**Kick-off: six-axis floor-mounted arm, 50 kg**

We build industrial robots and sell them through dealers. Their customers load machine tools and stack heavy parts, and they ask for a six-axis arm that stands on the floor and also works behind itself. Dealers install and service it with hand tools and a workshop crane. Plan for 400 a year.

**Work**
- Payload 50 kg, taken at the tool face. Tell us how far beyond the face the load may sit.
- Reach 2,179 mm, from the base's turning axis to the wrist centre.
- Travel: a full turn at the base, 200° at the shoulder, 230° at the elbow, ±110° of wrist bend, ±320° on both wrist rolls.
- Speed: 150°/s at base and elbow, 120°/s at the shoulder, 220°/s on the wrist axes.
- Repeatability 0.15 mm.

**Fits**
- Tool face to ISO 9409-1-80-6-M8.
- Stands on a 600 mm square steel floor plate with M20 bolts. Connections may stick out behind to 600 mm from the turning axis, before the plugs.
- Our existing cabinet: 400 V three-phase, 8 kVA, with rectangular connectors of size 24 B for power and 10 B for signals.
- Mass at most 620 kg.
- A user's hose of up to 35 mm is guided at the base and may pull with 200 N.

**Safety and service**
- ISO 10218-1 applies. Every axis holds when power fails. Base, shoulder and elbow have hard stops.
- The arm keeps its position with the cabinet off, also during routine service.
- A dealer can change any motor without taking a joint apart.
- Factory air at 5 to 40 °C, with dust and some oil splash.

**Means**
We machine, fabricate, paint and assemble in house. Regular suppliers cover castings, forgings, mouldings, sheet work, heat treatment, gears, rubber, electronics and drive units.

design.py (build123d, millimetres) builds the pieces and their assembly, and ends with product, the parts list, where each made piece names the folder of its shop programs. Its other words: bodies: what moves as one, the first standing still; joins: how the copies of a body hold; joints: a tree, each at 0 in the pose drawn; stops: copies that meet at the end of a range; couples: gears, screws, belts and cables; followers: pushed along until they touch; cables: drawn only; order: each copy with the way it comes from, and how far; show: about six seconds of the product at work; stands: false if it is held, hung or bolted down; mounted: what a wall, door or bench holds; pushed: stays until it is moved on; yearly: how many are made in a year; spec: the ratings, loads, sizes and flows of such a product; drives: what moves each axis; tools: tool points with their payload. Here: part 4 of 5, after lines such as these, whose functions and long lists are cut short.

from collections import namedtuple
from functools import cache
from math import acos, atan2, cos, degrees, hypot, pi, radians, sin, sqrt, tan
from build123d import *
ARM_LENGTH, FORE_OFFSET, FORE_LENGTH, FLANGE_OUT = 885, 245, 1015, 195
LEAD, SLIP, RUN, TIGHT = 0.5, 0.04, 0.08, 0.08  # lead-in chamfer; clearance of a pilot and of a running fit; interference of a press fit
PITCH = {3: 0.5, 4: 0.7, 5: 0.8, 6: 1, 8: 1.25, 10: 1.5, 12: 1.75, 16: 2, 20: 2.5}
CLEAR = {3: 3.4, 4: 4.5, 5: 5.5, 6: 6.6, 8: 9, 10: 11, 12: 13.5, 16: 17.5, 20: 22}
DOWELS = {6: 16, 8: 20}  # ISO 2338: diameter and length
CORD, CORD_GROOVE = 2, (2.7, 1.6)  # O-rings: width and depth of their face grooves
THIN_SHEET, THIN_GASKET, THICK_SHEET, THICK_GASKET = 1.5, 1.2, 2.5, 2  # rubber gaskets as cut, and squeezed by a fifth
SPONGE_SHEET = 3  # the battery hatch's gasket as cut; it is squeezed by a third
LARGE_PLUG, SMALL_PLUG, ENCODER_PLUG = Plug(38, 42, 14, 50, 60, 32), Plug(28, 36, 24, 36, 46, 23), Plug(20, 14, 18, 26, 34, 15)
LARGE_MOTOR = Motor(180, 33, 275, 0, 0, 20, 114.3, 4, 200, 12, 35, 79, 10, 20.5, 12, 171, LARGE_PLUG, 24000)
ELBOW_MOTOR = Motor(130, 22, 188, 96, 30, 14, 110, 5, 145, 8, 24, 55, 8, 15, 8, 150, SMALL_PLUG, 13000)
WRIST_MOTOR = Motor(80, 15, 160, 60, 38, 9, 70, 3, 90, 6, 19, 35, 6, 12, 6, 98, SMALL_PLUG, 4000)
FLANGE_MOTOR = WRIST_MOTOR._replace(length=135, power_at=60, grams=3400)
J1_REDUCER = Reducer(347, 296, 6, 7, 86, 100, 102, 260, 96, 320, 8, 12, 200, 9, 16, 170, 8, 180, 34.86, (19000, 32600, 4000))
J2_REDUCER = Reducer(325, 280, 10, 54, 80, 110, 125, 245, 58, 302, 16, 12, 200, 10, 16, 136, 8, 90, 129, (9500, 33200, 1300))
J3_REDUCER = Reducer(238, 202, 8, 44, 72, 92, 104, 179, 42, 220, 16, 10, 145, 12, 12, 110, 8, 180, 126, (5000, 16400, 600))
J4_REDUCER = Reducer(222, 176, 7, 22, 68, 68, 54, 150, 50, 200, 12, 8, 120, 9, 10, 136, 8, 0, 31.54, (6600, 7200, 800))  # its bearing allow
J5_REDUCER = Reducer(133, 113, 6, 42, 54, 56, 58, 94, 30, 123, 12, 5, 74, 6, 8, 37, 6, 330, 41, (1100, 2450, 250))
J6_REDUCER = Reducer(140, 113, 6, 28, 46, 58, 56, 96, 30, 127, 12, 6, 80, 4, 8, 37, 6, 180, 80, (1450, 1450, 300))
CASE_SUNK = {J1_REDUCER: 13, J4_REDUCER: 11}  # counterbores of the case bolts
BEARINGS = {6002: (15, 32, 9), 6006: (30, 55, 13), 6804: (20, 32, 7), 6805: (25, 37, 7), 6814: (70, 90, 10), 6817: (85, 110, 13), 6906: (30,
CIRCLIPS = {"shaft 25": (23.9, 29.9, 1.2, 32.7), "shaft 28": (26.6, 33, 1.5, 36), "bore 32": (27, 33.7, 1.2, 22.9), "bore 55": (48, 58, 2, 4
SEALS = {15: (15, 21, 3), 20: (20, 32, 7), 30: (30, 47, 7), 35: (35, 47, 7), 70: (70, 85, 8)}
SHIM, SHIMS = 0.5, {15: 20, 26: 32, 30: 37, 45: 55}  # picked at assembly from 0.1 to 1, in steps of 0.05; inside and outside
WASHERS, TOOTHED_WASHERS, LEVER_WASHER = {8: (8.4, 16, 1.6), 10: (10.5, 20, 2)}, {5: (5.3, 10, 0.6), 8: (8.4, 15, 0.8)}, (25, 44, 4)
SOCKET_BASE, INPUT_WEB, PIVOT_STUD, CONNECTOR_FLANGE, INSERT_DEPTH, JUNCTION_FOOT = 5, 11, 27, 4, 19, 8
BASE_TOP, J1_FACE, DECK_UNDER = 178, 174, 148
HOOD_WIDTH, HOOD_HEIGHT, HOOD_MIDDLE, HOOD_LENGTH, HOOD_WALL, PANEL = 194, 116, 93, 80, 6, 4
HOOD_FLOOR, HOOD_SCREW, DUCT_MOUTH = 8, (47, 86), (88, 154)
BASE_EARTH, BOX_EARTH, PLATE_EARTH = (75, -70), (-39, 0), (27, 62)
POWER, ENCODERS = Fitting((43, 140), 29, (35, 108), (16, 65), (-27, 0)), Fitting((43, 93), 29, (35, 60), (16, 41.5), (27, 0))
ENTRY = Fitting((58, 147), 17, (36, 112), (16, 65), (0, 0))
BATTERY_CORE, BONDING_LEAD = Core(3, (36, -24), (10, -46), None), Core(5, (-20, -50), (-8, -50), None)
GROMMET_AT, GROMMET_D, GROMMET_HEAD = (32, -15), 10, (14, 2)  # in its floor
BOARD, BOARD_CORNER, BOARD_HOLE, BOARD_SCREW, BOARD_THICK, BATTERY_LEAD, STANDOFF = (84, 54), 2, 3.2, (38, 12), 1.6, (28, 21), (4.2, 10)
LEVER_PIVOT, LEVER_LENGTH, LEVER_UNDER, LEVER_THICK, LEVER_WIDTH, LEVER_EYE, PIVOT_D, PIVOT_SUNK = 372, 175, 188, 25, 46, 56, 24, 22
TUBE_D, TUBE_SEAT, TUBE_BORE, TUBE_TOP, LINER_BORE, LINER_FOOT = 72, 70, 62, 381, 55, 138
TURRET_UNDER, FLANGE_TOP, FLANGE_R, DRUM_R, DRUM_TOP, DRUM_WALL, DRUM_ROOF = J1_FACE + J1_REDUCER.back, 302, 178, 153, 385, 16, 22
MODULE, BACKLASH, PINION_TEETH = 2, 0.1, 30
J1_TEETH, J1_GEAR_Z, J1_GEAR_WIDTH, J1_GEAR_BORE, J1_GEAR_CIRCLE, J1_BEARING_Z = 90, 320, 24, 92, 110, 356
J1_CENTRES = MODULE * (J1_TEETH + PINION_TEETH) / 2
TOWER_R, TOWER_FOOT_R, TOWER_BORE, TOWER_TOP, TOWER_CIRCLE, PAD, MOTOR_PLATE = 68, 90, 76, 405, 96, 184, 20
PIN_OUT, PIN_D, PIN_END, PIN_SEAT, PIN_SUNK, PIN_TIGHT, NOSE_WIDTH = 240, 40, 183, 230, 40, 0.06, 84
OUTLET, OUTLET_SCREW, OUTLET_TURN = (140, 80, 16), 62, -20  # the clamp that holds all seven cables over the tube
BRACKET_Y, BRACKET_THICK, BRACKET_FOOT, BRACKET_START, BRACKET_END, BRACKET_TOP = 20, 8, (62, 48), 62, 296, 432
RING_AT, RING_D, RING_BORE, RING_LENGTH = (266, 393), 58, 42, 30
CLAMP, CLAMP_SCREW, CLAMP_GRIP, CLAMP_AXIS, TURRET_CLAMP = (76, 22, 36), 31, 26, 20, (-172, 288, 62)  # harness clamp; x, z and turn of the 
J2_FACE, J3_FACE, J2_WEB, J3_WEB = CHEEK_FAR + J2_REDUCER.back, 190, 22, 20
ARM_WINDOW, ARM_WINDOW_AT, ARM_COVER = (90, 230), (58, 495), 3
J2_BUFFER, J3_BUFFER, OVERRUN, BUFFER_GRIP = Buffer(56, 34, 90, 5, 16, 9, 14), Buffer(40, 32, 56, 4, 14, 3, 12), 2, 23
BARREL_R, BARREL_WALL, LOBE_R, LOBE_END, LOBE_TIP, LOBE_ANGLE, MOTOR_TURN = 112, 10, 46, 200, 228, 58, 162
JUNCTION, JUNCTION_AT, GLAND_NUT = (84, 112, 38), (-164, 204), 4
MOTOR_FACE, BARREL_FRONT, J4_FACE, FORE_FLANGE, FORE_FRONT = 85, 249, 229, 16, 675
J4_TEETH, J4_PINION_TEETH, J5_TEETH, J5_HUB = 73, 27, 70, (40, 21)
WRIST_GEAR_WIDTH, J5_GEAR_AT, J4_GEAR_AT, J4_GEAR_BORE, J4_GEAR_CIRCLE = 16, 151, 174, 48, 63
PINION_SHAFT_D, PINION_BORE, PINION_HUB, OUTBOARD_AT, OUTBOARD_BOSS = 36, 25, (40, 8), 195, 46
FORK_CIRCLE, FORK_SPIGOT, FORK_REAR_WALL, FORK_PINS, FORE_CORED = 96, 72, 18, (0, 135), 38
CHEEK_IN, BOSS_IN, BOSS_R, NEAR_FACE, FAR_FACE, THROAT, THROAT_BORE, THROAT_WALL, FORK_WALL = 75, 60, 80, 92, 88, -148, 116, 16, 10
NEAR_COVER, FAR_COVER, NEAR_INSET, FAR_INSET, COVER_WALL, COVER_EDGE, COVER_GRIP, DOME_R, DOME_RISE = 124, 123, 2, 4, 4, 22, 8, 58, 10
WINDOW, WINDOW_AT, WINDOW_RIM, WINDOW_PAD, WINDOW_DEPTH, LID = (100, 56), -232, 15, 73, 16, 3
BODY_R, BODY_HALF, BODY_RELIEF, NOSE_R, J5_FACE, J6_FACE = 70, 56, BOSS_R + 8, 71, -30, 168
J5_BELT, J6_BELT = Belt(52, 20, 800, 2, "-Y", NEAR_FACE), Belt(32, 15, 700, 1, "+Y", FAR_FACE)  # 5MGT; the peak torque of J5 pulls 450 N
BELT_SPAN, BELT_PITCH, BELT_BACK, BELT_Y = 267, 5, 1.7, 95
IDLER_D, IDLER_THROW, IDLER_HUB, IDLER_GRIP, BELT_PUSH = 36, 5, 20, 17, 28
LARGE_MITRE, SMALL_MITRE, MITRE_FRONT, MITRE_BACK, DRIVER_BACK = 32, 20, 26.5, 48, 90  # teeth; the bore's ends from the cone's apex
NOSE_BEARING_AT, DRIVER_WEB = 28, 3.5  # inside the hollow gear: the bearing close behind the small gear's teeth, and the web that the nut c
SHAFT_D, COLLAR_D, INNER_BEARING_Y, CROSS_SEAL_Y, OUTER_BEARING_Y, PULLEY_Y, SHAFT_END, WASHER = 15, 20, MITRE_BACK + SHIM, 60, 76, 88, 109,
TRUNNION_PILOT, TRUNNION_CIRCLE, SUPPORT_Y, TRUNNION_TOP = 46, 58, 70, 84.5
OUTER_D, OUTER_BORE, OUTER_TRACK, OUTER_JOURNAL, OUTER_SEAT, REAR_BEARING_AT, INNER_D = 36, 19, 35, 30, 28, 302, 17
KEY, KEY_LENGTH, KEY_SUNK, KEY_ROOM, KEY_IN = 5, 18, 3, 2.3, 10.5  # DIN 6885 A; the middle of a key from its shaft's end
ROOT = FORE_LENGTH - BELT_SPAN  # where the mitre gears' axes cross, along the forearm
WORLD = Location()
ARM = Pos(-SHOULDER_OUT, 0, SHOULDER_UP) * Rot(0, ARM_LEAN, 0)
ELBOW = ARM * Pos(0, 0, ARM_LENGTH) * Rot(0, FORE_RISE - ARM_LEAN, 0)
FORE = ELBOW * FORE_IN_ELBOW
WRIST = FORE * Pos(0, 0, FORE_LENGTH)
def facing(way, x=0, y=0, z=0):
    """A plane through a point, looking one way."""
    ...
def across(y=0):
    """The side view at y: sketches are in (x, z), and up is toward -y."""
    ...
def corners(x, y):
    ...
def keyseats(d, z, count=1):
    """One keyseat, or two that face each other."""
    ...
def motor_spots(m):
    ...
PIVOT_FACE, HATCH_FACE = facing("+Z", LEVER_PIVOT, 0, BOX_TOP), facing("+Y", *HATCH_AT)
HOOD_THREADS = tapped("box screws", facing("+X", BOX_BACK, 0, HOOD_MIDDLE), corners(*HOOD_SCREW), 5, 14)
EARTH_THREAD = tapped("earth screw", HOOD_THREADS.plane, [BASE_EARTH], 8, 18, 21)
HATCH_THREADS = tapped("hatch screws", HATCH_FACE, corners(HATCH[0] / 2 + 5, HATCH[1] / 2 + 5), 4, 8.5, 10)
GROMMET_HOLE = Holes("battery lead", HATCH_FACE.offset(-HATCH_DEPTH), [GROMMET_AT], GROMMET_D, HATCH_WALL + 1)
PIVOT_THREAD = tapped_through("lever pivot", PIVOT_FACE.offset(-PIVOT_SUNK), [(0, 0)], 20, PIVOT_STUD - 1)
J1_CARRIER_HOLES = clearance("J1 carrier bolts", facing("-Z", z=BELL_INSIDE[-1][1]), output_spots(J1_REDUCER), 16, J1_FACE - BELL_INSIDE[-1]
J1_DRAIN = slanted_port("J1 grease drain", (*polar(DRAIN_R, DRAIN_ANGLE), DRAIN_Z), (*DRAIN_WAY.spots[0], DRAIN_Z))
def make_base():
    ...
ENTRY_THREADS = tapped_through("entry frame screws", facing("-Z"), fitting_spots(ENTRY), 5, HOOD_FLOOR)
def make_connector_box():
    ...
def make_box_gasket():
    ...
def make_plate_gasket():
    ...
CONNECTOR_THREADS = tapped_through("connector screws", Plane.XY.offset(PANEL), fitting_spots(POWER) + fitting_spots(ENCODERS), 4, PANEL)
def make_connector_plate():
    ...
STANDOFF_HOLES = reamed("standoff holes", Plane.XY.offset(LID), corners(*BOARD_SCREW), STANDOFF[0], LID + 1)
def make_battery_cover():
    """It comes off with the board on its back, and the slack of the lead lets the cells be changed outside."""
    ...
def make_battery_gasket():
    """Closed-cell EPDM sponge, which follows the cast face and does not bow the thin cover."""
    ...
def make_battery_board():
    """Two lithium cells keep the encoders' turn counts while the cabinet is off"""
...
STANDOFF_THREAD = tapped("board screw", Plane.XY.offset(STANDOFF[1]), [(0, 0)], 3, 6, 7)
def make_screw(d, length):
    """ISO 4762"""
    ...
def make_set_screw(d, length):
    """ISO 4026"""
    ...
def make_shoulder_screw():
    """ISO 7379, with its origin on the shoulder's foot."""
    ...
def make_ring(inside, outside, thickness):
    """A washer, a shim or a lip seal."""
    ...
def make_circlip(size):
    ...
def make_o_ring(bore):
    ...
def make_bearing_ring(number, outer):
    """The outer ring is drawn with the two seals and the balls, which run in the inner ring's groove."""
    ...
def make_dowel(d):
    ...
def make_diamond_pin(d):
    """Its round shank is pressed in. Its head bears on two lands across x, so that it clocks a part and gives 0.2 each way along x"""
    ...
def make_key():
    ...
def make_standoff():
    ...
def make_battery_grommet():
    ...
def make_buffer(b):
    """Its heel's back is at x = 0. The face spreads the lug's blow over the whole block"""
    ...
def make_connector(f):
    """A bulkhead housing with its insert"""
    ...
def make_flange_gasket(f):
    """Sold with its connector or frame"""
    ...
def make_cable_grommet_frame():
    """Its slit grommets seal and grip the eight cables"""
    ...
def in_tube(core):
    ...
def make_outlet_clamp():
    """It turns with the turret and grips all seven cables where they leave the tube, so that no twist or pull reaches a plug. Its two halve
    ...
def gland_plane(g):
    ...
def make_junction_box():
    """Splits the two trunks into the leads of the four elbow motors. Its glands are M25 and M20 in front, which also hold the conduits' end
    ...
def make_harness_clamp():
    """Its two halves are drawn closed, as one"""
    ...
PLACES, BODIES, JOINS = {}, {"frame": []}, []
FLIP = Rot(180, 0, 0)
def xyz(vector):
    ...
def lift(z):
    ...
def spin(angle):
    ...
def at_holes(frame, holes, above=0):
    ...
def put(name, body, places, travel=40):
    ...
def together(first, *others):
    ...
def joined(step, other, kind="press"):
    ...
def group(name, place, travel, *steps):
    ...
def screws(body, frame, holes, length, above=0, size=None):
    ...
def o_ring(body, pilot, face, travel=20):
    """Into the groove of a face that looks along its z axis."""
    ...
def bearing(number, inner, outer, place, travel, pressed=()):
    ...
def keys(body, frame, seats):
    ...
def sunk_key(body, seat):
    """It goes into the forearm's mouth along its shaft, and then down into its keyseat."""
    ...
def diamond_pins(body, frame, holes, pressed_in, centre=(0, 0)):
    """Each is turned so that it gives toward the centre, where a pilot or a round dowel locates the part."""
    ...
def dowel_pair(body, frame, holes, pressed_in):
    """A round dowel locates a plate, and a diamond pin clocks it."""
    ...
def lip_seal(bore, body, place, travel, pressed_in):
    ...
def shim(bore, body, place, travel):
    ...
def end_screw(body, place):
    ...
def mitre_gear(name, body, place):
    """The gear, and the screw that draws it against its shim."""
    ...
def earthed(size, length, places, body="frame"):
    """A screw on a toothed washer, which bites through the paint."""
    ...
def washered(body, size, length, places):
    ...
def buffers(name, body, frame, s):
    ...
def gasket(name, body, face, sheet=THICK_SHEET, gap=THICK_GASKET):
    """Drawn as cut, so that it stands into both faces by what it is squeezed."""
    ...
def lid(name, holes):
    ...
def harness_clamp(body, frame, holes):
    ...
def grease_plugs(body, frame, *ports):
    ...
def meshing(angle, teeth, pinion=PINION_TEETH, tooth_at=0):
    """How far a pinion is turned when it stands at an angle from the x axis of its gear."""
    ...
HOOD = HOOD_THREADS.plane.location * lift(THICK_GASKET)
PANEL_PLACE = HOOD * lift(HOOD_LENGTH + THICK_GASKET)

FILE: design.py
HATCH_PLACE = HATCH_FACE.location * lift(THICK_GASKET)
BOARD_PLACE = HATCH_PLACE * lift(LID - STANDOFF[1]) * FLIP
BOX_EARTH_PLACE, PLATE_EARTH_PLACE = HOOD * Pos(*BOX_EARTH, HOOD_FLOOR), PANEL_PLACE * Pos(*PLATE_EARTH) * FLIP
J4_PHASE = 180 / J4_TEETH  # turned so, the J4 gear lets its pinion pass through a gap of the J5 gear
WRIST_PLATE = ELBOW * PLATE_THREADS.plane.location
NEAR_SIDE, FAR_SIDE = WRIST * across().location, WRIST * facing("+Y").location
NEAR_ROOT, FAR_ROOT = [WRIST * plane.location for plane in ROOT_PLANES]
APEX = FORE * lift(ROOT) * FLIP
OUTPUT = {  # each reducer's output face, as its case lies
    1: facing("-Z", z=J1_FACE).location, 2: facing("+Y", SHOULDER[0], J2_FACE, SHOULDER[1]).location, 3: ELBOW * facing("+Y", y=J3_FACE).location,
    4: FORE * lift(J4_FACE) * FLIP, 5: WRIST * across(J5_FACE).location * Rot(0, 180, 0), 6: WRIST * lift(J6_FACE)}
REDUCERS = dict(zip(OUTPUT, (J1_REDUCER, J2_REDUCER, J3_REDUCER, J4_REDUCER, J5_REDUCER, J6_REDUCER)))
LINKS = ["frame", "turret", "arm", "elbow", "forearm", "wrist", "flange"]

Mounted = namedtuple("Mounted", "kind size body place rotor_body rotor plug_turns")
J1_MOTOR_AT, J2_MOTOR_AT, J3_MOTOR_AT = Pos(0, -J1_CENTRES, J1_MOTOR_Z), J2_MOTOR_PLANE.location * FLIP * spin(90), ELBOW * J3_MOTOR_PLANE.location * FLIP * spin(-90)
J4_MOTOR_AT, J5_MOTOR_AT, J6_MOTOR_AT = [WRIST_PLATE * Pos(*at, MOTOR_PLATE) * spin(turn) * FLIP for at, turn in WRIST_MOTOR_SEATS]
MOTORS = {
    1: Mounted("Large", LARGE_MOTOR, "turret", J1_MOTOR_AT * FLIP, "j1 rotor", J1_MOTOR_AT * spin(meshing(-90, J1_TEETH)) * FLIP, (0, 0)),
    2: Mounted("Large", LARGE_MOTOR, "turret", J2_MOTOR_AT, "j2 rotor", J2_MOTOR_AT, (0, 0)),
    3: Mounted("Elbow", ELBOW_MOTOR, "elbow", J3_MOTOR_AT, "j3 rotor", J3_MOTOR_AT, (0, 45)),
    4: Mounted("Wrist", WRIST_MOTOR, "elbow", J4_MOTOR_AT, "j4 rotor", FORE * Pos(*LOBES[0], MOTOR_FACE) * spin(meshing(-LOBE_ANGLE, J4_TEETH, J4_PINION_TEETH, J4_PHASE)), (180, 90)),
    5: Mounted("Wrist", WRIST_MOTOR, "elbow", J5_MOTOR_AT, "j5 rotor", FORE * Pos(*LOBES[1], MOTOR_FACE) * spin(meshing(LOBE_ANGLE, J5_TEETH)), (180, 45)),
    6: Mounted("Flange", FLANGE_MOTOR, "elbow", J6_MOTOR_AT, "j6 shaft", J6_MOTOR_AT, (-90, 0)),
}
PLUG_NAMES = {LARGE_PLUG: "Large power plug", SMALL_PLUG: "Small power plug", ENCODER_PLUG: "Encoder plug"}
DRIVEN_BY = {}


def connector(name, fitting):
    face = PANEL_PLACE * Pos(*fitting.at, PANEL)
    return [gasket(name, "frame", face, THIN_SHEET, THIN_GASKET), put(f"{name} connector", "frame", face * lift(THIN_GASKET))]


def plug_places(k):
    return [(MOTORS[k].place * plane.location * spin(turn), plug) for (plane, plug), turn in zip(sockets(MOTORS[k].size), MOTORS[k].plug_turns)]


def motor(k, screw_length, *on_shaft, travel=130):
    """A motor is dressed on the bench with its plugs, its O-ring and what its shaft carries, then bolted on."""
    m = MOTORS[k]
    unit = together(put(f"{m.kind} motor case", m.body, m.place), put(f"{m.kind} motor rotor", m.rotor_body, m.rotor),
                    put(f"{m.kind} motor brake", m.body, m.place), put(f"{m.kind} motor encoder", m.body, m.place))
    DRIVEN_BY[k] = unit["put"][:2]
    heads = [m.place * Pos(*spot, -m.size.flange) * FLIP for spot in motor_spots(m.size)]
    plugs = [put(PLUG_NAMES[plug], m.body, place, plug.socket_height + 60) for place, plug in plug_places(k)[::-1]]
    return [*group(f"J{k} motor", m.place, -travel, unit, *plugs, o_ring(m.body, m.size.pilot, m.place, 90), *on_shaft), put(f"Screw M{m.size.screw}x{screw_length}", m.body, heads, screw_length + 2)]


def on_motor(k, name, s, screw_length):
    m = MOTORS[k]
    return [put(name, m.rotor_body, m.rotor, 90), put(f"Screw M{m.size.tap}x{screw_length}", m.rotor_body, m.rotor * lift(s.screw_seat), 100)]


def wrist_pinion(k):
    """The pinion and the bearing are pressed on to their shaft, which then goes on to the motor. The bearing's outer ring slides into the housing."""
    m, name = MOTORS[k], f"J{k} pinion shaft"
    shaft, screw = on_motor(k, name, PINION_SHAFTS[k], 55)
    return [*group(f"J{k} pinion", m.rotor, 90, shaft, *keys(m.rotor_body, m.rotor, PINION_KEYSEATS[k]),
                   joined(put(f"J{k} pinion", m.rotor_body, m.rotor * lift(PINION_AT[k]), 70), f"{name}-1"),
                   put("Circlip 25", m.rotor_body, m.rotor * lift(PINION_AT[k] + PINION_LENGTH), 45),
                   bearing(6804, m.rotor_body, m.body, m.rotor * lift(OUTBOARD_AT - MOTOR_FACE), 15, (f"{name}-1", None))), screw]


def reducer(k, input_body=None, input_place=None, carrier_place=None):
    """The parts of a reducer, its O-rings and its diamond pins. On J1, J3 and J4 the case turns and the carrier stands."""
    r, place = REDUCERS[k], OUTPUT[k]
    (case, carrier), carrier_place = (LINKS[k], LINKS[k - 1]) if k in (1, 3, 4) else (LINKS[k - 1], LINKS[k]), carrier_place or place
    inputs = [put(f"J{k} reducer input", input_body, input_place or place)] if input_body else []
    unit = together(put(f"J{k} reducer case", case, place), put(f"J{k} reducer carrier", carrier, carrier_place), *inputs)
    return [unit, *([o_ring(case, r.pilot, place * lift(-r.back) * FLIP, 120)] if k != 5 else []), o_ring(carrier, r.seal, place, 60),
            diamond_pins(case, place, case_dowel(r), unit["put"][0]), diamond_pins(carrier, carrier_place, carrier_dowel(r), unit["put"][1])]


def input_gear(k, screw_length):
    """The input gear of J2 or J3, and the screw that draws it on to its motor."""
    (size, at), m = COAXIAL[REDUCERS[k]], MOTORS[k]
    return [put(f"J{k} reducer input", m.rotor_body, m.rotor * lift(-at), 90), put(f"Screw M{size.tap}x{screw_length}", m.rotor_body, m.rotor * lift(size.shaft_length + INPUT_WEB), 110)]


def cross_shaft(b, body, carried_by, housing, place):
    """The bearings, seal, shaft and mitre gear that go into a cartridge or the trunnion."""
    shaft, gear = ("J5 cross shaft", "Large mitre gear") if b is J5_BELT else ("Cross shaft", "Small mitre gear")
    return [housing, bearing(6002, body, carried_by, place * lift(INNER_BEARING_Y), 50), lip_seal(COLLAR_D, carried_by, place * lift(CROSS_SEAL_Y), 40, housing["put"][0]),
            put(shaft, body, place, 70), bearing(6002, body, carried_by, place * lift(OUTER_BEARING_Y), 40), shim(26, carried_by, place * lift(BEARING_END), 30),
            put("Circlip 32", carried_by, place * lift(BEARING_END + SHIM), 30), put("Pulley spacer", body, place * lift(BEARING_END), 30),
            shim(SHAFT_D, body, place * lift(MITRE_BACK), -25), *keys(body, place, CROSS_KEYSEATS[b]), *mitre_gear(gear, body, place)]


def belt_drive(k, b, *pulleys):
    """The slack belt is laid round both pulleys, the three slide on together, and the roller then tightens it."""
    side, threads = 1 if b is J5_BELT else -1, IDLER_THREADS[b]
    wheels = [put(f"J{k} pulley", body, place, 25) for body, place in pulleys]
    belt = put(f"J{k} belt", "forearm", NEAR_SIDE * lift(side * (BELT_Y + b.width / 2)))
    return [*group(f"J{k} belt drive", pulleys[0][1], 25, *wheels, {"put": belt["put"], "in_place": "wound"}),
            *[step for body, place in pulleys for step in end_screw(body, place * lift(SHAFT_END))],
            put(f"J{k} belt idler", "forearm", at_holes(WRIST, threads)[0] * spin(90 - 90 * side), 30), screws("forearm", WRIST, threads, 30, IDLER_GRIP)]


def side_cover(name, c, face):
    heads = [face * Pos(*spot, THIN_GASKET + COVER_GRIP) for spot in c.spots]
    return [gasket(name, "forearm", face, THIN_SHEET, THIN_GASKET), put(f"{name} cover", "forearm", face * lift(THIN_GASKET)), put("Screw M4x16", "forearm", heads, 45)]


J5_CROSS, J6_CROSS, J6_INPUT = NEAR_ROOT * spin(180 / LARGE_MITRE), FAR_ROOT * spin(180 / SMALL_MITRE), WRIST * spin(180 / SMALL_MITRE)
J1_PLATE, J4_GEAR_PLACE = TOWER_PLANE.location, FORE * lift(J4_GEAR_AT) * spin(J4_PHASE)
ORDER = [
    # base
    put("Base", "frame", WORLD),
    joined(put("Cable tube", "frame", WORLD), "Base-1"),
    joined(put("Tube liner", "frame", WORLD, 260), "Cable tube-1"),
    put("Lever washer", "frame", PIVOT_FACE.location),
    put("Stop lever", "stop lever", Pos(LEVER_PIVOT, 0, LEVER_UNDER)),
    put("Shoulder screw", "frame", at_holes(WORLD, PIVOT_THREAD), 80),
    *grease_plugs("frame", WORLD, J1_DRAIN),
    *earthed(8, 16, at_holes(WORLD, EARTH_THREAD)),
    gasket("Box", "frame", HOOD_THREADS.plane.location),
    *group("connector box", HOOD, 60,
           put("Connector box", "frame", HOOD),
           gasket("Frame", "frame", HOOD * FLIP, THIN_SHEET, THIN_GASKET),
           put("Cable grommet frame", "frame", HOOD * lift(-THIN_GASKET), -30),
           screws("frame", HOOD, ENTRY_THREADS, 25, THIN_GASKET + ENTRY.height),
           *earthed(5, 8, [BOX_EARTH_PLACE])),
    gasket("Plate", "frame", HOOD * lift(HOOD_LENGTH)),
    *group("connector panel", HOOD, 60,
           put("Connector plate", "frame", PANEL_PLACE),
           *connector("Power", POWER),
           *connector("Encoder", ENCODERS),
           screws("frame", PANEL_PLACE, CONNECTOR_THREADS, 10, THIN_GASKET + CONNECTOR_FLANGE),
           *earthed(5, 8, [PLATE_EARTH_PLACE])),
    *earthed(5, 100, at_holes(WORLD, HOOD_THREADS, HOOD_LENGTH + 2 * THICK_GASKET + PANEL)),
    joined(put("Battery grommet", "frame", at_holes(WORLD, GROMMET_HOLE), 60), "Base-1"),
    gasket("Battery", "frame", HATCH_FACE.location, SPONGE_SHEET),
    *group("battery hatch", HATCH_PLACE, 50,
           put("Battery cover", "frame", HATCH_PLACE),
           joined(put("Standoff", "frame", [place * FLIP for place in at_holes(HATCH_PLACE, STANDOFF_HOLES)], -15), "Battery cover-1"),
           put("Battery board", "frame", BOARD_PLACE),
           put("Screw M3x6", "frame", [BOARD_PLACE * Pos(*spot, BOARD_THICK) for spot in corners(*BOARD_SCREW)], 10)),
    screws("frame", WORLD, HATCH_THREADS, 12, THICK_GASKET + LID),
    # J1
    *group("turret", WORLD, 260,
           put("Turret", "turret", WORLD),
           *dowel_pair("turret", WORLD, TOWER_DOWELS, "Turret-1"),
           lip_seal(TUBE_SEAT, "turret", lift(J1_SEAL_Z), -160, "Turret-1"),
           *group("J1 reducer", WORLD, -150,
                  *reducer(1, "j1 gear"),
                  put("J1 centre gear", "j1 gear", lift(J1_GEAR_Z), 60),
                  screws("j1 gear", lift(J1_GEAR_Z), J1_GEAR_HOLES, 35, size=6),
                  bearing(6817, "j1 gear", "turret", lift(J1_BEARING_Z), 20, ("J1 reducer input-1", None))),
           screws("turret", WORLD, J1_CASE_THREADS, 90, J1_REDUCER.back - J1_REDUCER.front - CASE_SUNK[J1_REDUCER]),
           joined(put("Stop pin", "turret", Pos(-PIN_OUT, 0, 0), -50), "Turret-1")),
    screws("frame", WORLD, J1_CARRIER_HOLES, 50, -J1_CARRIER_HOLES.sink_depth, 16),
    put("Outlet clamp", "turret", OUTLET_THREADS.plane.location),
    screws("turret", WORLD, OUTLET_THREADS, 25, OUTLET[2]),
    put("J1 motor plate", "turret", J1_PLATE),
    screws("turret", J1_PLATE, J1_PLATE_HOLES, 20, -J1_PLATE_HOLES.sink_depth, 8),
    *motor(1, 40, *on_motor(1, "J1 pinion", J1_PINION, 40)),
    *group("hose bracket", WORLD, 60,
           put("Hose bracket", "turret", WORLD),
           joined(put("Hose ring", "turret", facing("-Y", RING_AT[0], BRACKET_Y, RING_AT[1]).location), "Hose bracket-1", "weld")),
    screws("turret", WORLD, BRACKET_THREADS, 20, BRACKET_THICK),
    *grease_plugs("turret", WORLD, *TURRET_PORTS),
    # J2
    *group("J2 reducer", OUTPUT[2], 90, *reducer(2, carrier_place=ARM * facing("+Y", y=J2_FACE).location)),
    screws("turret", WORLD, J2_CASE_THREADS, 50, J2_REDUCER.back - J2_REDUCER.front),
    *motor(2, 35, *input_gear(2, 35), travel=230),
    *buffers("Buffer", "turret", WORLD, J2_STOP),
    *harness_clamp("turret", WORLD, TURRET_CLAMP_THREADS),
    {**put("Lower arm", "arm", ARM), "from": [0, 1, 0], "travel": 90},
    screws("arm", ARM, ARM_BOLT_HOLES[0], 45, -ARM_BOLT_HOLES[0].sink_depth, 16),
    # J3
    *group("elbow", OUTPUT[3], -80,
           put("Elbow housing", "elbow", ELBOW),
           *dowel_pair("elbow", ELBOW, PLATE_DOWELS, "Elbow housing-1"),
           *group("J3 reducer", OUTPUT[3], 80, *reducer(3, carrier_place=ARM * facing("+Y", 0, J3_FACE, ARM_LENGTH).location)),
           screws("elbow", ELBOW, J3_CASE_THREADS, 50, J3_REDUCER.back - J3_REDUCER.front),
           *grease_plugs("elbow", ELBOW, *ELBOW_PORTS),
           *motor(3, 30, *input_gear(3, 30), travel=230),
           *buffers("Elbow buffer", "elbow", ELBOW, J3_STOP),
           put("Junction box", "elbow", ELBOW * JUNCTION_THREADS.plane.location),
           screws("elbow", ELBOW, JUNCTION_THREADS, 16, JUNCTION_FOOT)),
    screws("arm", ARM, ARM_BOLT_HOLES[1], 40, -ARM_BOLT_HOLES[1].sink_depth, 12),
    *grease_plugs("arm", ARM, *ARM_PORTS),
    *earthed(5, 8, at_holes(ARM, ARM_EARTH_THREAD), "arm"),
    *[step for holes in ARM_CLAMP_THREADS for step in harness_clamp("arm", ARM, holes)],
    put("Arm cover", "arm", ARM * ARM_COVER_THREADS.plane.location),
    screws("arm", ARM, ARM_COVER_THREADS, 12, ARM_COVER),
    # J4 and the forearm
    *group("forearm", FORE, 200,
           put("Forearm tube", "forearm", FORE),
           diamond_pins("forearm", FORE, FORK_DOWELS, "Forearm tube-1"),
           lip_seal(OUTER_TRACK, "forearm", FORE * lift(FRONT_SEAL_AT), 50, "Forearm tube-1"),
           bearing(6006, "j5 shaft", "forearm", FORE * lift(FRONT_BEARING_AT), 40),
           shim(45, "forearm", FORE * lift(ROOT - DRIVER_BACK - SHIM), 30),
           put("Circlip 55", "forearm", FORE * lift(ROOT - DRIVER_BACK), 30),
           put("Outer shaft", "j5 shaft", FORE, -420),
           bearing(6906, "j5 shaft", "forearm", FORE * lift(REAR_BEARING_AT), -170, (None, "Forearm tube-1")),
           lip_seal(OUTER_JOURNAL, "forearm", FORE * lift(FORE_REAR + 1), -160, "Forearm tube-1"),
           shim(OUTER_JOURNAL, "j5 shaft", FORE * lift(ROOT - DRIVER_BACK - SHIM), 40),
           *keys("j5 shaft", FORE, OUTER_KEYSEATS[:1]),
           sunk_key("j5 shaft", OUTER_KEYSEATS[1]),
           put("Hollow mitre gear", "j5 shaft", APEX, -40),
           put("Gear nut", "j5 shaft", FORE * lift(ROOT - NUT_BACK), 50),
           bearing(6002, "j6 shaft", "j5 shaft", APEX * lift(INNER_BEARING_Y), -40),
           shim(26, "j5 shaft", APEX * lift(INNER_BEARING_Y - SHIM), -30),
           put("Circlip 32", "j5 shaft", APEX * lift(INNER_BEARING_Y - SHIM - CIRCLIPS["bore 32"][2]), -30),
           put("Inner shaft", "j6 shaft", FORE, -620),
           lip_seal(SHAFT_D, "j5 shaft", FORE * lift(OUTER_START + 0.5), -30, "Outer shaft-1"),
           shim(SHAFT_D, "j6 shaft", APEX * lift(MITRE_BACK), -25),
           *keys("j6 shaft", FORE, INNER_KEYSEATS[:1]),
           sunk_key("j6 shaft", INNER_KEYSEATS[1]),
           *group("J6 driving gear", APEX, -30,
                  put("Small mitre gear", "j6 shaft", APEX),
                  bearing(6805, "j6 shaft", "j5 shaft", APEX * lift(NOSE_BEARING_AT), 25, ("Small mitre gear-1", None))),
           *end_screw("j6 shaft", APEX * lift(MITRE_FRONT) * FLIP),
           *grease_plugs("forearm", FORE, J4_DRAIN),
           *group("J4 reducer", FORE, -190, *reducer(4, "j4 gear", OUTPUT[4] * spin(-J4_PHASE))),
           screws("forearm", FORE, FORE_THREADS, 50, J4_REDUCER.back - J4_REDUCER.front - CASE_SUNK[J4_REDUCER])),
    *washered("elbow", 10, 40, at_holes(ELBOW, J4_CARRIER_HOLES, -J4_CARRIER_HOLES.sink_depth)),
    put("J4 gear", "j4 gear", J4_GEAR_PLACE, -100),
    screws("j4 gear", J4_GEAR_PLACE, J4_GEAR_HOLES, 25, size=5),
    put("J5 gear", "j5 shaft", FORE * lift(J5_GEAR_AT), -80),
    put("Circlip 28", "j5 shaft", FORE * lift(J5_GEAR_AT - CIRCLIPS["shaft 28"][2]), -60),
    put("Wrist motor plate", "elbow", WRIST_PLATE),
    screws("elbow", WRIST_PLATE, WRIST_PLATE_HOLES, 25, -WRIST_PLATE_HOLES.sink_depth, 6),
    *motor(6, 20, put("J6 coupling", "j6 shaft", J6_MOTOR_AT), put("Set screw M6x8", "j6 shaft", at_holes(J6_MOTOR_AT, COUPLING_THREAD, -0.5), 10)),
    *motor(4, 20, *wrist_pinion(4)),
    *motor(5, 20, *wrist_pinion(5)),
    # the fork and J5
    put("Wrist fork", "forearm", WRIST, 100),
    *washered("forearm", 8, 40, [place * FLIP for place in at_holes(WRIST, FORK_HOLES, -FORK_REAR_WALL)]),
    *group("J5 cartridge", NEAR_ROOT, 90, *cross_shaft(J5_BELT, "j5 cross", "forearm", put("Bearing cartridge", "forearm", NEAR_ROOT), J5_CROSS)),
    *group("J6 cartridge", FAR_ROOT, 90, *cross_shaft(J6_BELT, "j6 cross", "forearm", put("Bearing cartridge", "forearm", FAR_ROOT), J6_CROSS)),
    *[screws("forearm", place, CARTRIDGE_HOLES, 14, size=5) for place in (NEAR_ROOT, FAR_ROOT)],
    *lid("Throat", THROAT_THREADS),
    *lid("Window", WINDOW_THREADS),
    put("Wrist body", "wrist", WRIST, 170),
    *group("J5 reducer", NEAR_SIDE, 80, *reducer(5, "j5 input", NEAR_SIDE * lift(-J5_FACE) * FLIP), *keys("j5 input", NEAR_SIDE, keyseats(SHAFT_D, PULLEY_KEY, J5_BELT.keys))),
    screws("forearm", WRIST, J5_CASE_THREADS, 20, J5_REDUCER.back - J5_REDUCER.front),
    screws("wrist", WRIST, J5_CARRIER_THREADS, 65, J5_REDUCER.length - J5_REDUCER.out_screw),

    lip_seal(BEARINGS[6814][0], "forearm", FAR_SIDE * lift(BOSS_IN + 1), 30, "Wrist fork-1"),
    bearing(6814, "wrist", "forearm", FAR_SIDE * lift(SUPPORT_Y), 30, (None, "Wrist fork-1")),
    *group("trunnion", FAR_SIDE, 90, *cross_shaft(J6_BELT, "j6 transfer", "wrist", put("Trunnion", "wrist", FAR_SIDE), FAR_SIDE)),
    screws("wrist", FAR_SIDE, TRUNNION_HOLES, 40, size=5),
    *belt_drive(5, J5_BELT, ("j5 input", NEAR_SIDE), ("j5 cross", J5_CROSS)),
    *belt_drive(6, J6_BELT, ("j6 transfer", FAR_SIDE), ("j6 cross", J6_CROSS)),
    *side_cover("Near", NEAR, NEAR_SIDE * lift(NEAR_FACE)),
    *side_cover("Far", FAR, FAR_SIDE * lift(FAR_FACE) * spin(180)),
    # J6
    *group("J6 reducer", WRIST, 130,
           *reducer(6, "j6 input", J6_INPUT * lift(J6_FACE)),
           shim(SHAFT_D, "j6 input", J6_INPUT * lift(MITRE_BACK), -25),
           *keys("j6 input", J6_INPUT, keyseats(SHAFT_D, MITRE_KEY)),
           *mitre_gear("Small mitre gear", "j6 input", J6_INPUT)),
    screws("wrist", WRIST, J6_CASE_THREADS, 30, J6_REDUCER.back - J6_REDUCER.front),
    *grease_plugs("wrist", WRIST, *BODY_PORTS),
    put("Tool flange", "flange", WRIST),
    screws("flange", WRIST, TOOL_FLANGE_CUTS[0], 30, -TOOL_FLANGE_CUTS[0].sink_depth, 8),
]


def copies(name, piece):
    return [place * piece for place in PLACES[name]]


if __name__ == "__main__":
    assembly = Compound(children=[
        *copies("Base", make_base()),  # Base
        *copies("Cable tube", make_cable_tube()),  # Cable tube
        *copies("Tube liner", make_tube_liner()),  # Tube liner
        *copies("Lever washer", make_ring(*LEVER_WASHER)),  # Lever washer
        *copies("Stop lever", make_stop_lever()),  # Stop lever
        *copies("Shoulder screw", make_shoulder_screw()),  # Shoulder screw
        *copies("Buffer", make_buffer(J2_BUFFER)),  # Buffer
        *copies("Elbow buffer", make_buffer(J3_BUFFER)),  # Elbow buffer
        *copies("Earth washer M5", make_ring(*TOOTHED_WASHERS[5])),  # Earth washer M5
        *copies("Earth washer M8", make_ring(*TOOTHED_WASHERS[8])),  # Earth washer M8
        *copies("Washer M8", make_ring(*WASHERS[8])),  # Washer M8
        *copies("Washer M10", make_ring(*WASHERS[10])),  # Washer M10
        *copies("Box gasket", make_box_gasket()),  # Box gasket
        *copies("Connector box", make_connector_box()),  # Connector box
        *copies("Frame gasket", make_flange_gasket(ENTRY)),  # Frame gasket
        *copies("Cable grommet frame", make_cable_grommet_frame()),  # Cable grommet frame
        *copies("Battery grommet", make_battery_grommet()),  # Battery grommet
        *copies("Battery gasket", make_battery_gasket()),  # Battery gasket
        *copies("Battery cover", make_battery_cover()),  # Battery cover
        *copies("Plate gasket", make_plate_gasket()),  # Plate gasket
        *copies("Connector plate", make_connector_plate()),  # Connector plate
        *copies("Standoff", make_standoff()),  # Standoff
        *copies("Power gasket", make_flange_gasket(POWER)),  # Power gasket
        *copies("Power connector", make_connector(POWER)),  # Power connector
        *copies("Encoder gasket", make_flange_gasket(ENCODERS)),  # Encoder gasket
        *copies("Encoder connector", make_connector(ENCODERS)),  # Encoder connector
        *copies("Battery board", make_battery_board()),  # Battery board
        *copies("Turret", make_turret()),  # Turret
        *copies("Lip seal 15", make_ring(*SEALS[15])),  # Lip seal 15
        *copies("Lip seal 20", make_ring(*SEALS[20])),  # Lip seal 20
        *copies("Lip seal 30", make_ring(*SEALS[30])),  # Lip seal 30
        *copies("Lip seal 35", make_ring(*SEALS[35])),  # Lip seal 35
        *copies("Lip seal 70", make_ring(*SEALS[70])),  # Lip seal 70
        *copies("J1 reducer input", make_reducer_input(J1_REDUCER)),  # J1 reducer input
        *copies("J1 reducer case", make_reducer_case(J1_REDUCER)),  # J1 reducer case
        *copies("J1 reducer carrier", make_reducer_carrier(J1_REDUCER)),  # J1 reducer carrier
        *copies("J1 centre gear", make_j1_centre_gear()),  # J1 centre gear
        *copies("Bearing 6817 inner ring", make_bearing_ring(6817, outer=False)),  # Bearing 6817 inner ring
        *copies("Bearing 6817 outer ring", make_bearing_ring(6817, outer=True)),  # Bearing 6817 outer ring
        *copies("Stop pin", make_stop_pin()),  # Stop pin
        *copies("Dowel", make_dowel(6)),  # Dowel
        *copies("Diamond pin", make_diamond_pin(6)),  # Diamond pin
        *copies("Large diamond pin", make_diamond_pin(8)),  # Large diamond pin
        *copies("Outlet clamp", make_outlet_clamp()),  # Outlet clamp
        *copies("J1 motor plate", make_j1_motor_plate()),  # J1 motor plate
        *copies("J1 pinion", make_j1_pinion()),  # J1 pinion
        *copies("Large motor case", make_motor_case(LARGE_MOTOR)),  # Large motor case
        *copies("Large motor rotor", make_motor_rotor(LARGE_MOTOR)),  # Large motor rotor
        *copies("Large motor brake", make_motor_brake(LARGE_MOTOR)),  # Large motor brake
        *copies("Large motor encoder", make_motor_encoder(LARGE_MOTOR)),  # Large motor encoder
        *copies("Large power plug", make_plug(LARGE_PLUG)),  # Large power plug
        *copies("Encoder plug", make_plug(ENCODER_PLUG)),  # Encoder plug
        *copies("Hose bracket", make_hose_bracket()),  # Hose bracket
        *copies("Hose ring", make_hose_ring()),  # Hose ring
        *copies("Grease plug", make_set_screw(10, 10)),  # Grease plug
        *copies("J2 reducer case", make_reducer_case(J2_REDUCER)),  # J2 reducer case
        *copies("J2 reducer carrier", make_reducer_carrier(J2_REDUCER)),  # J2 reducer carrier
        *copies("J2 reducer input", make_reducer_input(J2_REDUCER)),  # J2 reducer input
        *copies("Harness clamp", make_harness_clamp()),  # Harness clamp
        *copies("Lower arm", make_lower_arm()),  # Lower arm
        *copies("Elbow housing", make_elbow_housing()),  # Elbow housing
        *copies("J3 reducer case", make_reducer_case(J3_REDUCER)),  # J3 reducer case
        *copies("J3 reducer carrier", make_reducer_carrier(J3_REDUCER)),  # J3 reducer carrier
        *copies("J3 reducer input", make_reducer_input(J3_REDUCER)),  # J3 reducer input
        *copies("Elbow motor case", make_motor_case(ELBOW_MOTOR)),  # Elbow motor case
        *copies("Elbow motor rotor", make_motor_rotor(ELBOW_MOTOR)),  # Elbow motor rotor
        *copies("Elbow motor brake", make_motor_brake(ELBOW_MOTOR)),  # Elbow motor brake
        *copies("Elbow motor encoder", make_motor_encoder(ELBOW_MOTOR)),  # Elbow motor encoder
        *copies("Small power plug", make_plug(SMALL_PLUG)),  # Small power plug
        *copies("Junction box", make_junction_box()),  # Junction box
        *copies("Arm cover", make_arm_cover()),  # Arm cover
        *copies("J4 reducer input", make_reducer_input(J4_REDUCER)),  # J4 reducer input
        *copies("J4 reducer case", make_reducer_case(J4_REDUCER)),  # J4 reducer case
        *copies("J4 reducer carrier", make_reducer_carrier(J4_REDUCER)),  # J4 reducer carrier
        *copies("J4 gear", make_j4_gear()),  # J4 gear
        *copies("Forearm tube", make_forearm_tube()),  # Forearm tube
        *copies("Bearing 6006 inner ring", make_bearing_ring(6006, outer=False)),  # Bearing 6006 inner ring
        *copies("Bearing 6006 outer ring", make_bearing_ring(6006, outer=True)),  # Bearing 6006 outer ring
        *copies("Circlip 55", make_circlip("bore 55")),  # Circlip 55
        *copies("Outer shaft", make_outer_shaft()),  # Outer shaft
        *copies("Bearing 6906 inner ring", make_bearing_ring(6906, outer=False)),  # Bearing 6906 inner ring
        *copies("Bearing 6906 outer ring", make_bearing_ring(6906, outer=True)),  # Bearing 6906 outer ring
        *copies("Key", make_key()),  # Key
        *copies("Hollow mitre gear", make_mitre_gear(LARGE_MITRE, hollow=True)),  # Hollow mitre gear
        *copies("Gear nut", make_gear_nut()),  # Gear nut
        *copies("Bearing 6805 inner ring", make_bearing_ring(6805, outer=False)),  # Bearing 6805 inner ring
        *copies("Bearing 6805 outer ring", make_bearing_ring(6805, outer=True)),  # Bearing 6805 outer ring
        *copies("Shim 15", make_ring(15, SHIMS[15], SHIM)),  # Shim 15
        *copies("Shim 26", make_ring(26, SHIMS[26], SHIM)),  # Shim 26
        *copies("Shim 30", make_ring(30, SHIMS[30], SHIM)),  # Shim 30
        *copies("Shim 45", make_ring(45, SHIMS[45], SHIM)),  # Shim 45
        *copies("Inner shaft", make_inner_shaft()),  # Inner shaft
        *copies("Small mitre gear", make_mitre_gear(SMALL_MITRE)),  # Small mitre gear
        *copies("End washer", make_ring(CLEAR[5], *WASHER)),  # End washer
        *copies("J5 gear", make_j5_gear()),  # J5 gear
        *copies("Circlip 28", make_circlip("shaft 28")),  # Circlip 28
        *copies("Wrist motor plate", make_wrist_motor_plate()),  # Wrist motor plate
        *copies("J6 coupling", make_j6_coupling()),  # J6 coupling
        *copies("Set screw M6x8", make_set_screw(6, 8)),  # Set screw M6x8
        *copies("Flange motor case", make_motor_case(FLANGE_MOTOR)),  # Flange motor case
        *copies("Flange motor rotor", make_motor_rotor(FLANGE_MOTOR)),  # Flange motor rotor
        *copies("Flange motor brake", make_motor_brake(FLANGE_MOTOR)),  # Flange motor brake
        *copies("Flange motor encoder", make_motor_encoder(FLANGE_MOTOR)),  # Flange motor encoder
        *copies("J4 pinion shaft", make_j4_pinion_shaft()),  # J4 pinion shaft
        *copies("J4 pinion", make_wrist_pinion(J4_PINION_TEETH)),  # J4 pinion
        *copies("Circlip 25", make_circlip("shaft 25")),  # Circlip 25
        *copies("Bearing 6804 inner ring", make_bearing_ring(6804, outer=False)),  # Bearing 6804 inner ring
        *copies("Bearing 6804 outer ring", make_bearing_ring(6804, outer=True)),  # Bearing 6804 outer ring
        *copies("Wrist motor case", make_motor_case(WRIST_MOTOR)),  # Wrist motor case
        *copies("Wrist motor rotor", make_motor_rotor(WRIST_MOTOR)),  # Wrist motor rotor
        *copies("Wrist motor brake", make_motor_brake(WRIST_MOTOR)),  # Wrist motor brake
        *copies("Wrist motor encoder", make_motor_encoder(WRIST_MOTOR)),  # Wrist motor encoder
        *copies("J5 pinion shaft", make_j5_pinion_shaft()),  # J5 pinion shaft
        *copies("J5 pinion", make_wrist_pinion(PINION_TEETH)),  # J5 pinion
        *copies("Wrist fork", make_wrist_fork()),  # Wrist fork
        *copies("Bearing cartridge", make_bearing_cartridge()),  # Bearing cartridge
        *copies("Bearing 6002 inner ring", make_bearing_ring(6002, outer=False)),  # Bearing 6002 inner ring
        *copies("Bearing 6002 outer ring", make_bearing_ring(6002, outer=True)),  # Bearing 6002 outer ring
        *copies("Cross shaft", make_cross_shaft()),  # Cross shaft
        *copies("J5 cross shaft", make_j5_cross_shaft()),  # J5 cross shaft
        *copies("Pulley spacer", make_ring(SHAFT_D, COLLAR_D, PULLEY_Y - BEARING_END)),  # Pulley spacer
        *copies("Circlip 32", make_circlip("bore 32")),  # Circlip 32
        *copies("Large mitre gear", make_mitre_gear(LARGE_MITRE, keys=J5_BELT.keys)),  # Large mitre gear
        *copies("Throat gasket", make_throat_gasket()),  # Throat gasket
        *copies("Throat cover", make_throat_cover()),  # Throat cover
        *copies("Window gasket", make_window_gasket()),  # Window gasket
        *copies("Window cover", make_window_cover()),  # Window cover
        *copies("Wrist body", make_wrist_body()),  # Wrist body
        *copies("J5 reducer input", make_reducer_input(J5_REDUCER)),  # J5 reducer input
        *copies("J5 reducer case", make_reducer_case(J5_REDUCER)),  # J5 reducer case
        *copies("J5 reducer carrier", make_reducer_carrier(J5_REDUCER)),  # J5 reducer carrier
        *copies("Bearing 6814 inner ring", make_bearing_ring(6814, outer=False)),  # Bearing 6814 inner ring
        *copies("Bearing 6814 outer ring", make_bearing_ring(6814, outer=True)),  # Bearing 6814 outer ring
        *copies("Trunnion", make_trunnion()),  # Trunnion
        *copies("J5 pulley", make_pulley(J5_BELT)),  # J5 pulley
        *copies("J6 pulley", make_pulley(J6_BELT)),  # J6 pulley
        *copies("J5 belt", make_belt(J5_BELT)),  # J5 belt
        *copies("J6 belt", make_belt(J6_BELT)),  # J6 belt
        *copies("J5 belt idler", make_idler(J5_BELT)),  # J5 belt idler
        *copies("J6 belt idler", make_idler(J6_BELT)),  # J6 belt idler
        *copies("Near gasket", make_near_gasket()),  # Near gasket
        *copies("Near cover", make_near_cover()),  # Near cover
        *copies("Far gasket", make_far_gasket()),  # Far gasket
        *copies("Far cover", make_far_cover()),  # Far cover
        *copies("J6 reducer input", make_reducer_input(J6_REDUCER)),  # J6 reducer input
        *copies("J6 reducer case", make_reducer_case(J6_REDUCER)),  # J6 reducer case
        *copies("J6 reducer carrier", make_reducer_carrier(J6_REDUCER)),  # J6 reducer carrier
        *copies("Tool flange", make_tool_flange()),  # Tool flange
        *copies("O-ring 38", make_o_ring(38)),  # O-ring 38
        *copies("O-ring 71", make_o_ring(71)),  # O-ring 71
        *copies("O-ring 111", make_o_ring(111)),  # O-ring 111
        *copies("O-ring 114", make_o_ring(114)),  # O-ring 114
        *copies("O-ring 115", make_o_ring(115)),  # O-ring 115
        *copies("O-ring 137", make_o_ring(137)),  # O-ring 137
        *copies("O-ring 171", make_o_ring(171)),  # O-ring 171
        *copies("O-ring 177", make_o_ring(177)),  # O-ring 177
        *copies("O-ring 203", make_o_ring(203)),  # O-ring 203
        *copies("O-ring 281", make_o_ring(281)),  # O-ring 281
        *copies("O-ring 297", make_o_ring(297)),  # O-ring 297
        *copies("Screw M3x6", make_screw(3, 6)),  # Screw M3x6
        *copies("Screw M4x10", make_screw(4, 10)),  # Screw M4x10
        *copies("Screw M4x12", make_screw(4, 12)),  # Screw M4x12
        *copies("Screw M4x16", make_screw(4, 16)),  # Screw M4x16
        *copies("Screw M5x8", make_screw(5, 8)),  # Screw M5x8
        *copies("Screw M5x12", make_screw(5, 12)),  # Screw M5x12
        *copies("Screw M5x14", make_screw(5, 14)),  # Screw M5x14
        *copies("Screw M5x16", make_screw(5, 16)),  # Screw M5x16
        *copies("Screw M5x20", make_screw(5, 20)),  # Screw M5x20
        *copies("Screw M5x25", make_screw(5, 25)),  # Screw M5x25
        *copies("Screw M5x40", make_screw(5, 40)),  # Screw M5x40
        *copies("Screw M5x100", make_screw(5, 100)),  # Screw M5x100
        *copies("Screw M6x20", make_screw(6, 20)),  # Screw M6x20
        *copies("Screw M6x25", make_screw(6, 25)),  # Screw M6x25
        *copies("Screw M6x30", make_screw(6, 30)),  # Screw M6x30
        *copies("Screw M6x35", make_screw(6, 35)),  # Screw M6x35
        *copies("Screw M6x55", make_screw(6, 55)),  # Screw M6x55
        *copies("Screw M8x16", make_screw(8, 16)),  # Screw M8x16
        *copies("Screw M8x20", make_screw(8, 20)),  # Screw M8x20
        *copies("Screw M8x30", make_screw(8, 30)),  # Screw M8x30
        *copies("Screw M8x40", make_screw(8, 40)),  # Screw M8x40
        *copies("Screw M8x50", make_screw(8, 50)),  # Screw M8x50
        *copies("Screw M8x65", make_screw(8, 65)),  # Screw M8x65
        *copies("Screw M10x40", make_screw(10, 40)),  # Screw M10x40
        *copies("Screw M10x50", make_screw(10, 50)),  # Screw M10x50
        *copies("Screw M12x35", make_screw(12, 35)),  # Screw M12x35
        *copies("Screw M12x40", make_screw(12, 40)),  # Screw M12x40
        *copies("Screw M12x50", make_screw(12, 50)),  # Screw M12x50
        *copies("Screw M12x90", make_screw(12, 90)),  # Screw M12x90
        *copies("Screw M16x45", make_screw(16, 45)),  # Screw M16x45
        *copies("Screw M16x50", make_screw(16, 50)),  # Screw M16x50
    ])


# ================================================================ the product
RED, SLATE, BRIGHT, BLACK = "#d0061c paint", "#3a424c paint", "steel", "blackened steel"
IRON, CAST_ALLOY, ALLOY, ACETAL, NBR, SPONGE = "ductile iron", "aluminium A356", "aluminium 6061-T6", "acetal (POM)", "rubber NBR", "foam"
MILD, STRONG, SHAFT_STEEL = "mild steel S235", "structural steel S355", "alloy steel 42CrMo4"
MADE = {
    (IRON, RED): ["Base", "Turret", "Lower arm", "Wrist body"],
    (CAST_ALLOY, RED): ["Connector box", "Elbow housing", "Forearm tube", "Wrist fork", "Near cover", "Far cover"],
    (ALLOY, RED): ["J1 motor plate", "Wrist motor plate", "Throat cover", "Window cover"],
    (ALLOY, "aluminium"): ["Bearing cartridge"],
    (MILD, RED): ["Connector plate", "Battery cover", "Hose bracket", "Hose ring", "Arm cover"],
    (STRONG, RED): ["Stop lever"],
    (STRONG, BLACK): ["Cable tube"],
    (ACETAL, "black plastic"): ["Tube liner"],
    (SHAFT_STEEL, BRIGHT): ["Outer shaft", "Inner shaft", "Cross shaft", "J5 cross shaft", "Trunnion", "J6 coupling", "J4 pinion shaft", "J5 pinion shaft", "Gear nut"],
    (SHAFT_STEEL, RED): ["Stop pin"],
    (SHAFT_STEEL, BLACK): ["Tool flange"],
    (NBR, "black rubber"): ["Box gasket", "Plate gasket", "Near gasket", "Far gasket", "Throat gasket", "Window gasket"],
    (SPONGE, "black rubber"): ["Battery gasket"],
    ("FR4", "green plastic"): ["Battery board"],
}
# Screws are class 12.9, set with thread locker; those on washers in aluminium are tightened to 20 kN (M8) and 32 kN (M10). Liquid gasket seals the faces that have neither
PAINTED_OVER = ("M4x12", "M4x16", "M5x16", "M6x25", "M6x30", "M8x20", "M10x50", "M12x50")
MOTOR_NAMES = {"Large": "AC servo motor 400 V 5.5 kW 35 Nm 3000 rpm max", "Elbow": "AC servo motor 400 V 3 kW 14.3 Nm 4000 rpm max",
               "Wrist": "AC servo motor 400 V 1 kW 3.2 Nm 5000 rpm max", "Flange": "AC servo motor 400 V 750 W 2.4 Nm 5000 rpm max"}
REDUCER_NAMES = ["hollow cycloidal reducer size 200", "cycloidal reducer size 320", "cycloidal reducer size 160", "hollow cycloidal reducer size 50", "sealed cycloidal reducer size 25", "strain wave reducer size 32"]


def thread(plane, d, pitch, start, end, male=False):
    return {"male": male, "d": d, "pitch": pitch, "from": xyz(plane.offset(start).origin), "to": xyz(plane.offset(end).origin)}


def threads_of(holes):
    return [thread(Plane(place), holes.thread, PITCH[holes.thread], 0, -holes.sink_depth) for place in at_holes(WORLD, holes)] if holes and holes.thread else []


def bought(name, grams, finish=BRIGHT, material="steel", threads=(), **more):
    return {"bought": name, "grams": round(grams, 1), "finish": finish, "material": material, **({"threads": list(threads)} if threads else {}), **more}


def bought_pieces():
    pieces = {name: {"bought": name.replace("Screw", "ISO4762"), "finish": RED if name.split()[1] in PAINTED_OVER else BLACK} for name in PLACES if name.startswith("Screw")}
    pieces |= {name: {"bought": f"ORING {name.split()[1]}x{CORD}", "material": NBR} for name in PLACES if name.startswith("O-ring")}
    for m in MOTORS.values():
        name, grams = f"{MOTOR_NAMES[m.kind]} with 24 V brake, absolute encoder and thermistor", m.size.grams
        pieces[f"{m.kind} motor case"] = bought(name, 0.68 * grams, SLATE, threads=[thread(plane, p.thread, 1, SOCKET_BASE, p.socket_height - 4, True) for plane, p in sockets(m.size)])
        pieces[f"{m.kind} motor rotor"] = bought(name, 0.21 * grams, threads=threads_of(shaft_thread(m.size)))
        pieces[f"{m.kind} motor brake"] = bought(name, 0.09 * grams, BLACK)
        pieces[f"{m.kind} motor encoder"] = bought(name, 0.02 * grams, "black plastic", "PA6")
    for p, name in PLUG_NAMES.items():
        pieces[name] = bought(f"keyed angle plug M{p.thread}", 7 * p.d, SLATE, "zinc", [thread(Plane.XY, p.thread, 1, SOCKET_BASE, p.socket_height - 3)])
    for (k, r), kind in zip(REDUCERS.items(), REDUCER_NAMES):
        name = f"{kind}, ratio {r.ratio}"
        pieces[f"J{k} reducer case"] = bought(name, r.grams[0], RED)
        pieces[f"J{k} reducer carrier"] = bought(name, r.grams[1], threads=threads_of(carrier_holes(r)))
        pieces[f"J{k} reducer input"] = bought(name, r.grams[2], threads=threads_of(INPUT_THREADS.get(r)))
    for number, grams in zip(BEARINGS, (30, 116, 18, 22, 134, 263, 50)):
        for ring, share in (("inner", 0.3), ("outer", 0.7)):
            pieces[f"Bearing {number} {ring} ring"] = {"bought": f"BEARING {number}"} if number in (6002, 6804, 6805) else bought(f"sealed ball bearing {number}", share * grams)
    for bore, size in SEALS.items():
        pieces[f"Lip seal {bore}"] = bought("radial shaft seal {}x{}x{} NBR".format(*size), size[1] * size[2] / 28, "black rubber", NBR)
    for bore, outside in SHIMS.items():
        pieces[f"Shim {bore}"] = bought(f"shim ring {bore} x {outside} x {SHIM}", (outside ** 2 - bore ** 2) * SHIM / 162)
    for size in WASHERS:
        pieces[f"Washer M{size}"] = {"bought": f"ISO7089 M{size}"}
    for size in TOOTHED_WASHERS:
        pieces[f"Earth washer M{size}"] = bought(f"toothed lock washer DIN 6798 A, M{size}", size ** 2 / 90)  # its teeth are not drawn
    for k, b in ((5, J5_BELT), (6, J6_BELT)):
        pieces[f"J{k} pulley"] = bought(f"timing pulley {b.teeth}-5MGT-{b.width}", 0.015 * b.teeth ** 2 * b.width)
        pieces[f"J{k} belt"] = bought(f"timing belt {b.length}-5MGT-{b.width}", b.length * b.width / 240, "black rubber", "rubber CR")
        pieces[f"J{k} belt idler"] = bought(f"eccentric tension roller {IDLER_D} x {b.width + 2}, for an M6 screw", 7 * b.width + 15)
    for name, teeth, grams in (("J1 centre gear", J1_TEETH, 3480), ("J1 pinion", PINION_TEETH, 1180), ("J4 gear", J4_TEETH, 1850), ("J4 pinion", J4_PINION_TEETH, 290),
                               ("J5 gear", J5_TEETH, 1870), ("J5 pinion", PINION_TEETH, 370)):
        pieces[name] = bought(f"ground spur gear module {MODULE}, {teeth} teeth, case hardened to 60 HRC, ISO 1328 grade 6", grams, material="case-hardening steel 16MnCr5")
    for name, b, grams in (("Buffer", J2_BUFFER, 480), ("Elbow buffer", J3_BUFFER, 240)):
        pieces[name] = bought(f"stop buffer {b.width} x {b.height} x {b.length}, polyurethane 95 Shore A bonded between a steel face and heel", grams, "#d0061c plastic")
    return pieces | {
        # a gear cutter supplies the mitre gears in lapped pairs, to these sizes; they are not stock sizes
        "Small mitre gear": bought(f"hardened spiral mitre gear module {MODULE}, {SMALL_MITRE} teeth", 100),
        "Large mitre gear": bought(f"hardened spiral mitre gear module {MODULE}, {LARGE_MITRE} teeth", 260),
        "Hollow mitre gear": bought(f"hardened spiral mitre gear module {MODULE}, {LARGE_MITRE} teeth, bore {OUTER_JOURNAL}", 415),
        "Pulley spacer": bought(f"spacer ring {SHAFT_D} x {COLLAR_D} x {PULLEY_Y - BEARING_END}", 3),
        "Key": bought(f"parallel key DIN 6885 A {KEY}x{KEY}x{KEY_LENGTH}", 3),
        "End washer": bought(f"shaft end washer {CLEAR[5]} x {WASHER[0]} x {WASHER[1]}", 5),
        "Circlip 25": bought("circlip DIN 471 25", 2, BLACK, "spring steel", flexible=True),
        "Circlip 28": bought("circlip DIN 471 28", 3, BLACK, "spring steel", flexible=True),
        "Circlip 32": bought("circlip DIN 472 32", 2, BLACK, "spring steel", flexible=True),
        "Circlip 55": bought("circlip DIN 472 55", 8, BLACK, "spring steel", flexible=True),
        "Shoulder screw": bought(f"shoulder screw ISO 7379 {PIVOT_D} x 50, M20", 360, RED, threads=[thread(Plane.XY, 20, PITCH[20], 0, -PIVOT_STUD, True)]),
        "Lever washer": bought("washer ISO 7089 24", 32, RED),
        "Dowel": {"bought": f"ISO2338 6x{DOWELS[6]}"},
        "Diamond pin": bought(f"hardened diamond locating pin, shank 6 p6, head {6 - RUN}, {DOWELS[6]} long", 2.7),
        "Large diamond pin": bought(f"hardened diamond locating pin, shank 8 p6, head {8 - RUN}, {DOWELS[8]} long", 6),
        "Standoff": bought(f"blind self-clinching standoff M3, {STANDOFF[1]} long", 1, threads=threads_of(STANDOFF_THREAD)),
        "Grease plug": {"bought": "ISO4026 M10x10", "finish": RED},
        "Set screw M6x8": {"bought": "ISO4026 M6x8"},
        "Power connector": bought("keyed bulkhead connector Han-Modular 24 B, 500 V, 6 contacts of 70 A, 3 of 40 A, 20 of 16 A and earth", 460, "grey paint", "aluminium"),
        "Encoder connector": bought("keyed bulkhead connector Han-Modular 10 B, 51 signal contacts", 220, "grey paint", "aluminium"),
        "Cable grommet frame": bought("split cable entry frame size 24, with grommets and strain relief", 150, "black plastic", "PA6"),
        "Battery grommet": bought(f"slit push-in grommet for a {GROMMET_D} hole and a {BATTERY_CORE.d} mm cable", 1, "black rubber", NBR),
        "Power gasket": bought("flange gasket Han 24 B", 5, "black rubber", NBR),
        "Encoder gasket": bought("flange gasket Han 10 B", 3, "black rubber", NBR),
        "Frame gasket": bought("flat gasket for an entry frame of size 24", 8, "black rubber", NBR),
        "Junction box": bought("harness junction box IP65 with ten glands, 500 V 32 A", 480, RED, "aluminium"),
        "Outlet clamp": bought("split cable clamp flange with strain relief, for cables of 18, 14, 14, 12, 7, 7 and 5", 160, "black plastic", "PA6"),
        "Harness clamp": bought("split clamp for conduits of 24 and 16 and a lead of 5", 50, "black plastic", "PA6"),
    }


def hinge(name, on, moves, place, span=None):
    return {"name": name, "type": "hinge", "on": on, "moves": moves, "at": xyz(place.position), "axis": xyz(place.z_axis.direction), **({"range": span} if span else {})}


def geared(follows, drive, ratio, *between, **more):
    return {"follows": follows, "drive": drive, "ratio": ratio, "between": list(between), **more}


def reduced(k, follows, sign):
    return geared(follows, f"J{k}", sign * REDUCERS[k].ratio, f"J{k} reducer input-1", f"J{k} reducer {'case' if k == 4 else 'carrier'}-1", unit=True)


def on_body(body, name):
    return next(copy for copy in BODIES[body] if copy.startswith(f"{name}-"))


def meshed(follows, drive, ratio, first, second):
    return geared(follows, drive, ratio, on_body(follows, first), on_body(drive, second))


def belted(k, follows, drive):
    return {"follows": follows, "drive": drive, "between": [on_body(body, f"J{k} pulley") for body in (follows, drive)], "belt": f"J{k} belt-1"}


def way(body, frame, *points):
    """Points of a cable on one body, each a place and a heading."""
    return [[body, xyz((frame * Pos(*p[:3])).position), xyz((frame * Location(Plane((0, 0, 0), z_dir=p[3:]))).z_axis.direction)] for p in points]


def into_plug(k, which):
    place, p = plug_places(k)[which]
    return way(MOTORS[k].body, place, (p.bend + p.leg, 0, p.socket_height + p.bend, -1, 0, 0))


def from_panel(core):
    """From a connector's insert through its grommet."""
    return way("frame", PANEL_PLACE, (*core.contact, INSERT_BACK, 0, 0, -1)) + way("frame", HOOD, (*core.grommet, 2, 0, 0, -1), (*core.grommet, -ENTRY.height - 3, 0, 0, -1))


def up_the_tube(core, *points):
    """Through the duct, and up the cable tube into the outlet clamp. Between grommet and clamp,
    700 of loose cable take up the twist of J1: 260 degrees a metre, in robot cable that is rated for 360."""
    x, y = in_tube(core)
    return from_panel(core) + way("frame", WORLD, *points, (x, y, LINER_FOOT, 0, 0, 1)) + way("turret", WORLD, (x, y, DRUM_TOP, 0, 0, 1), (x, y, DRUM_TOP + OUTLET[2], 0, 0, 1))


def out_of_gland(g, sign=1):
    return way("elbow", ELBOW * JUNCTION_THREADS.plane.location * gland_plane(g).location, (0, 0, GLAND_NUT, 0, 0, sign), (0, 0, g.length, 0, 0, sign))[::sign]


def through_clamp(body, frame, holes, strand, sign):
    return way(body, frame * holes.plane.location, *[(strand.at, side * sign * CLAMP[1] / 2, CLAMP_AXIS, 0, sign, 0) for side in (-1, 1)])

def round_shoulder(strand, loop, into_arm):
    """From the turret's clamp round J2 to the first clamp of the lower arm."""
    return (through_clamp("turret", WORLD, TURRET_CLAMP_THREADS, strand, 1) + way("turret", WORLD, *loop)
            + way("arm", ARM, *into_arm) + through_clamp("arm", ARM, ARM_CLAMP_THREADS[0], strand, -1))
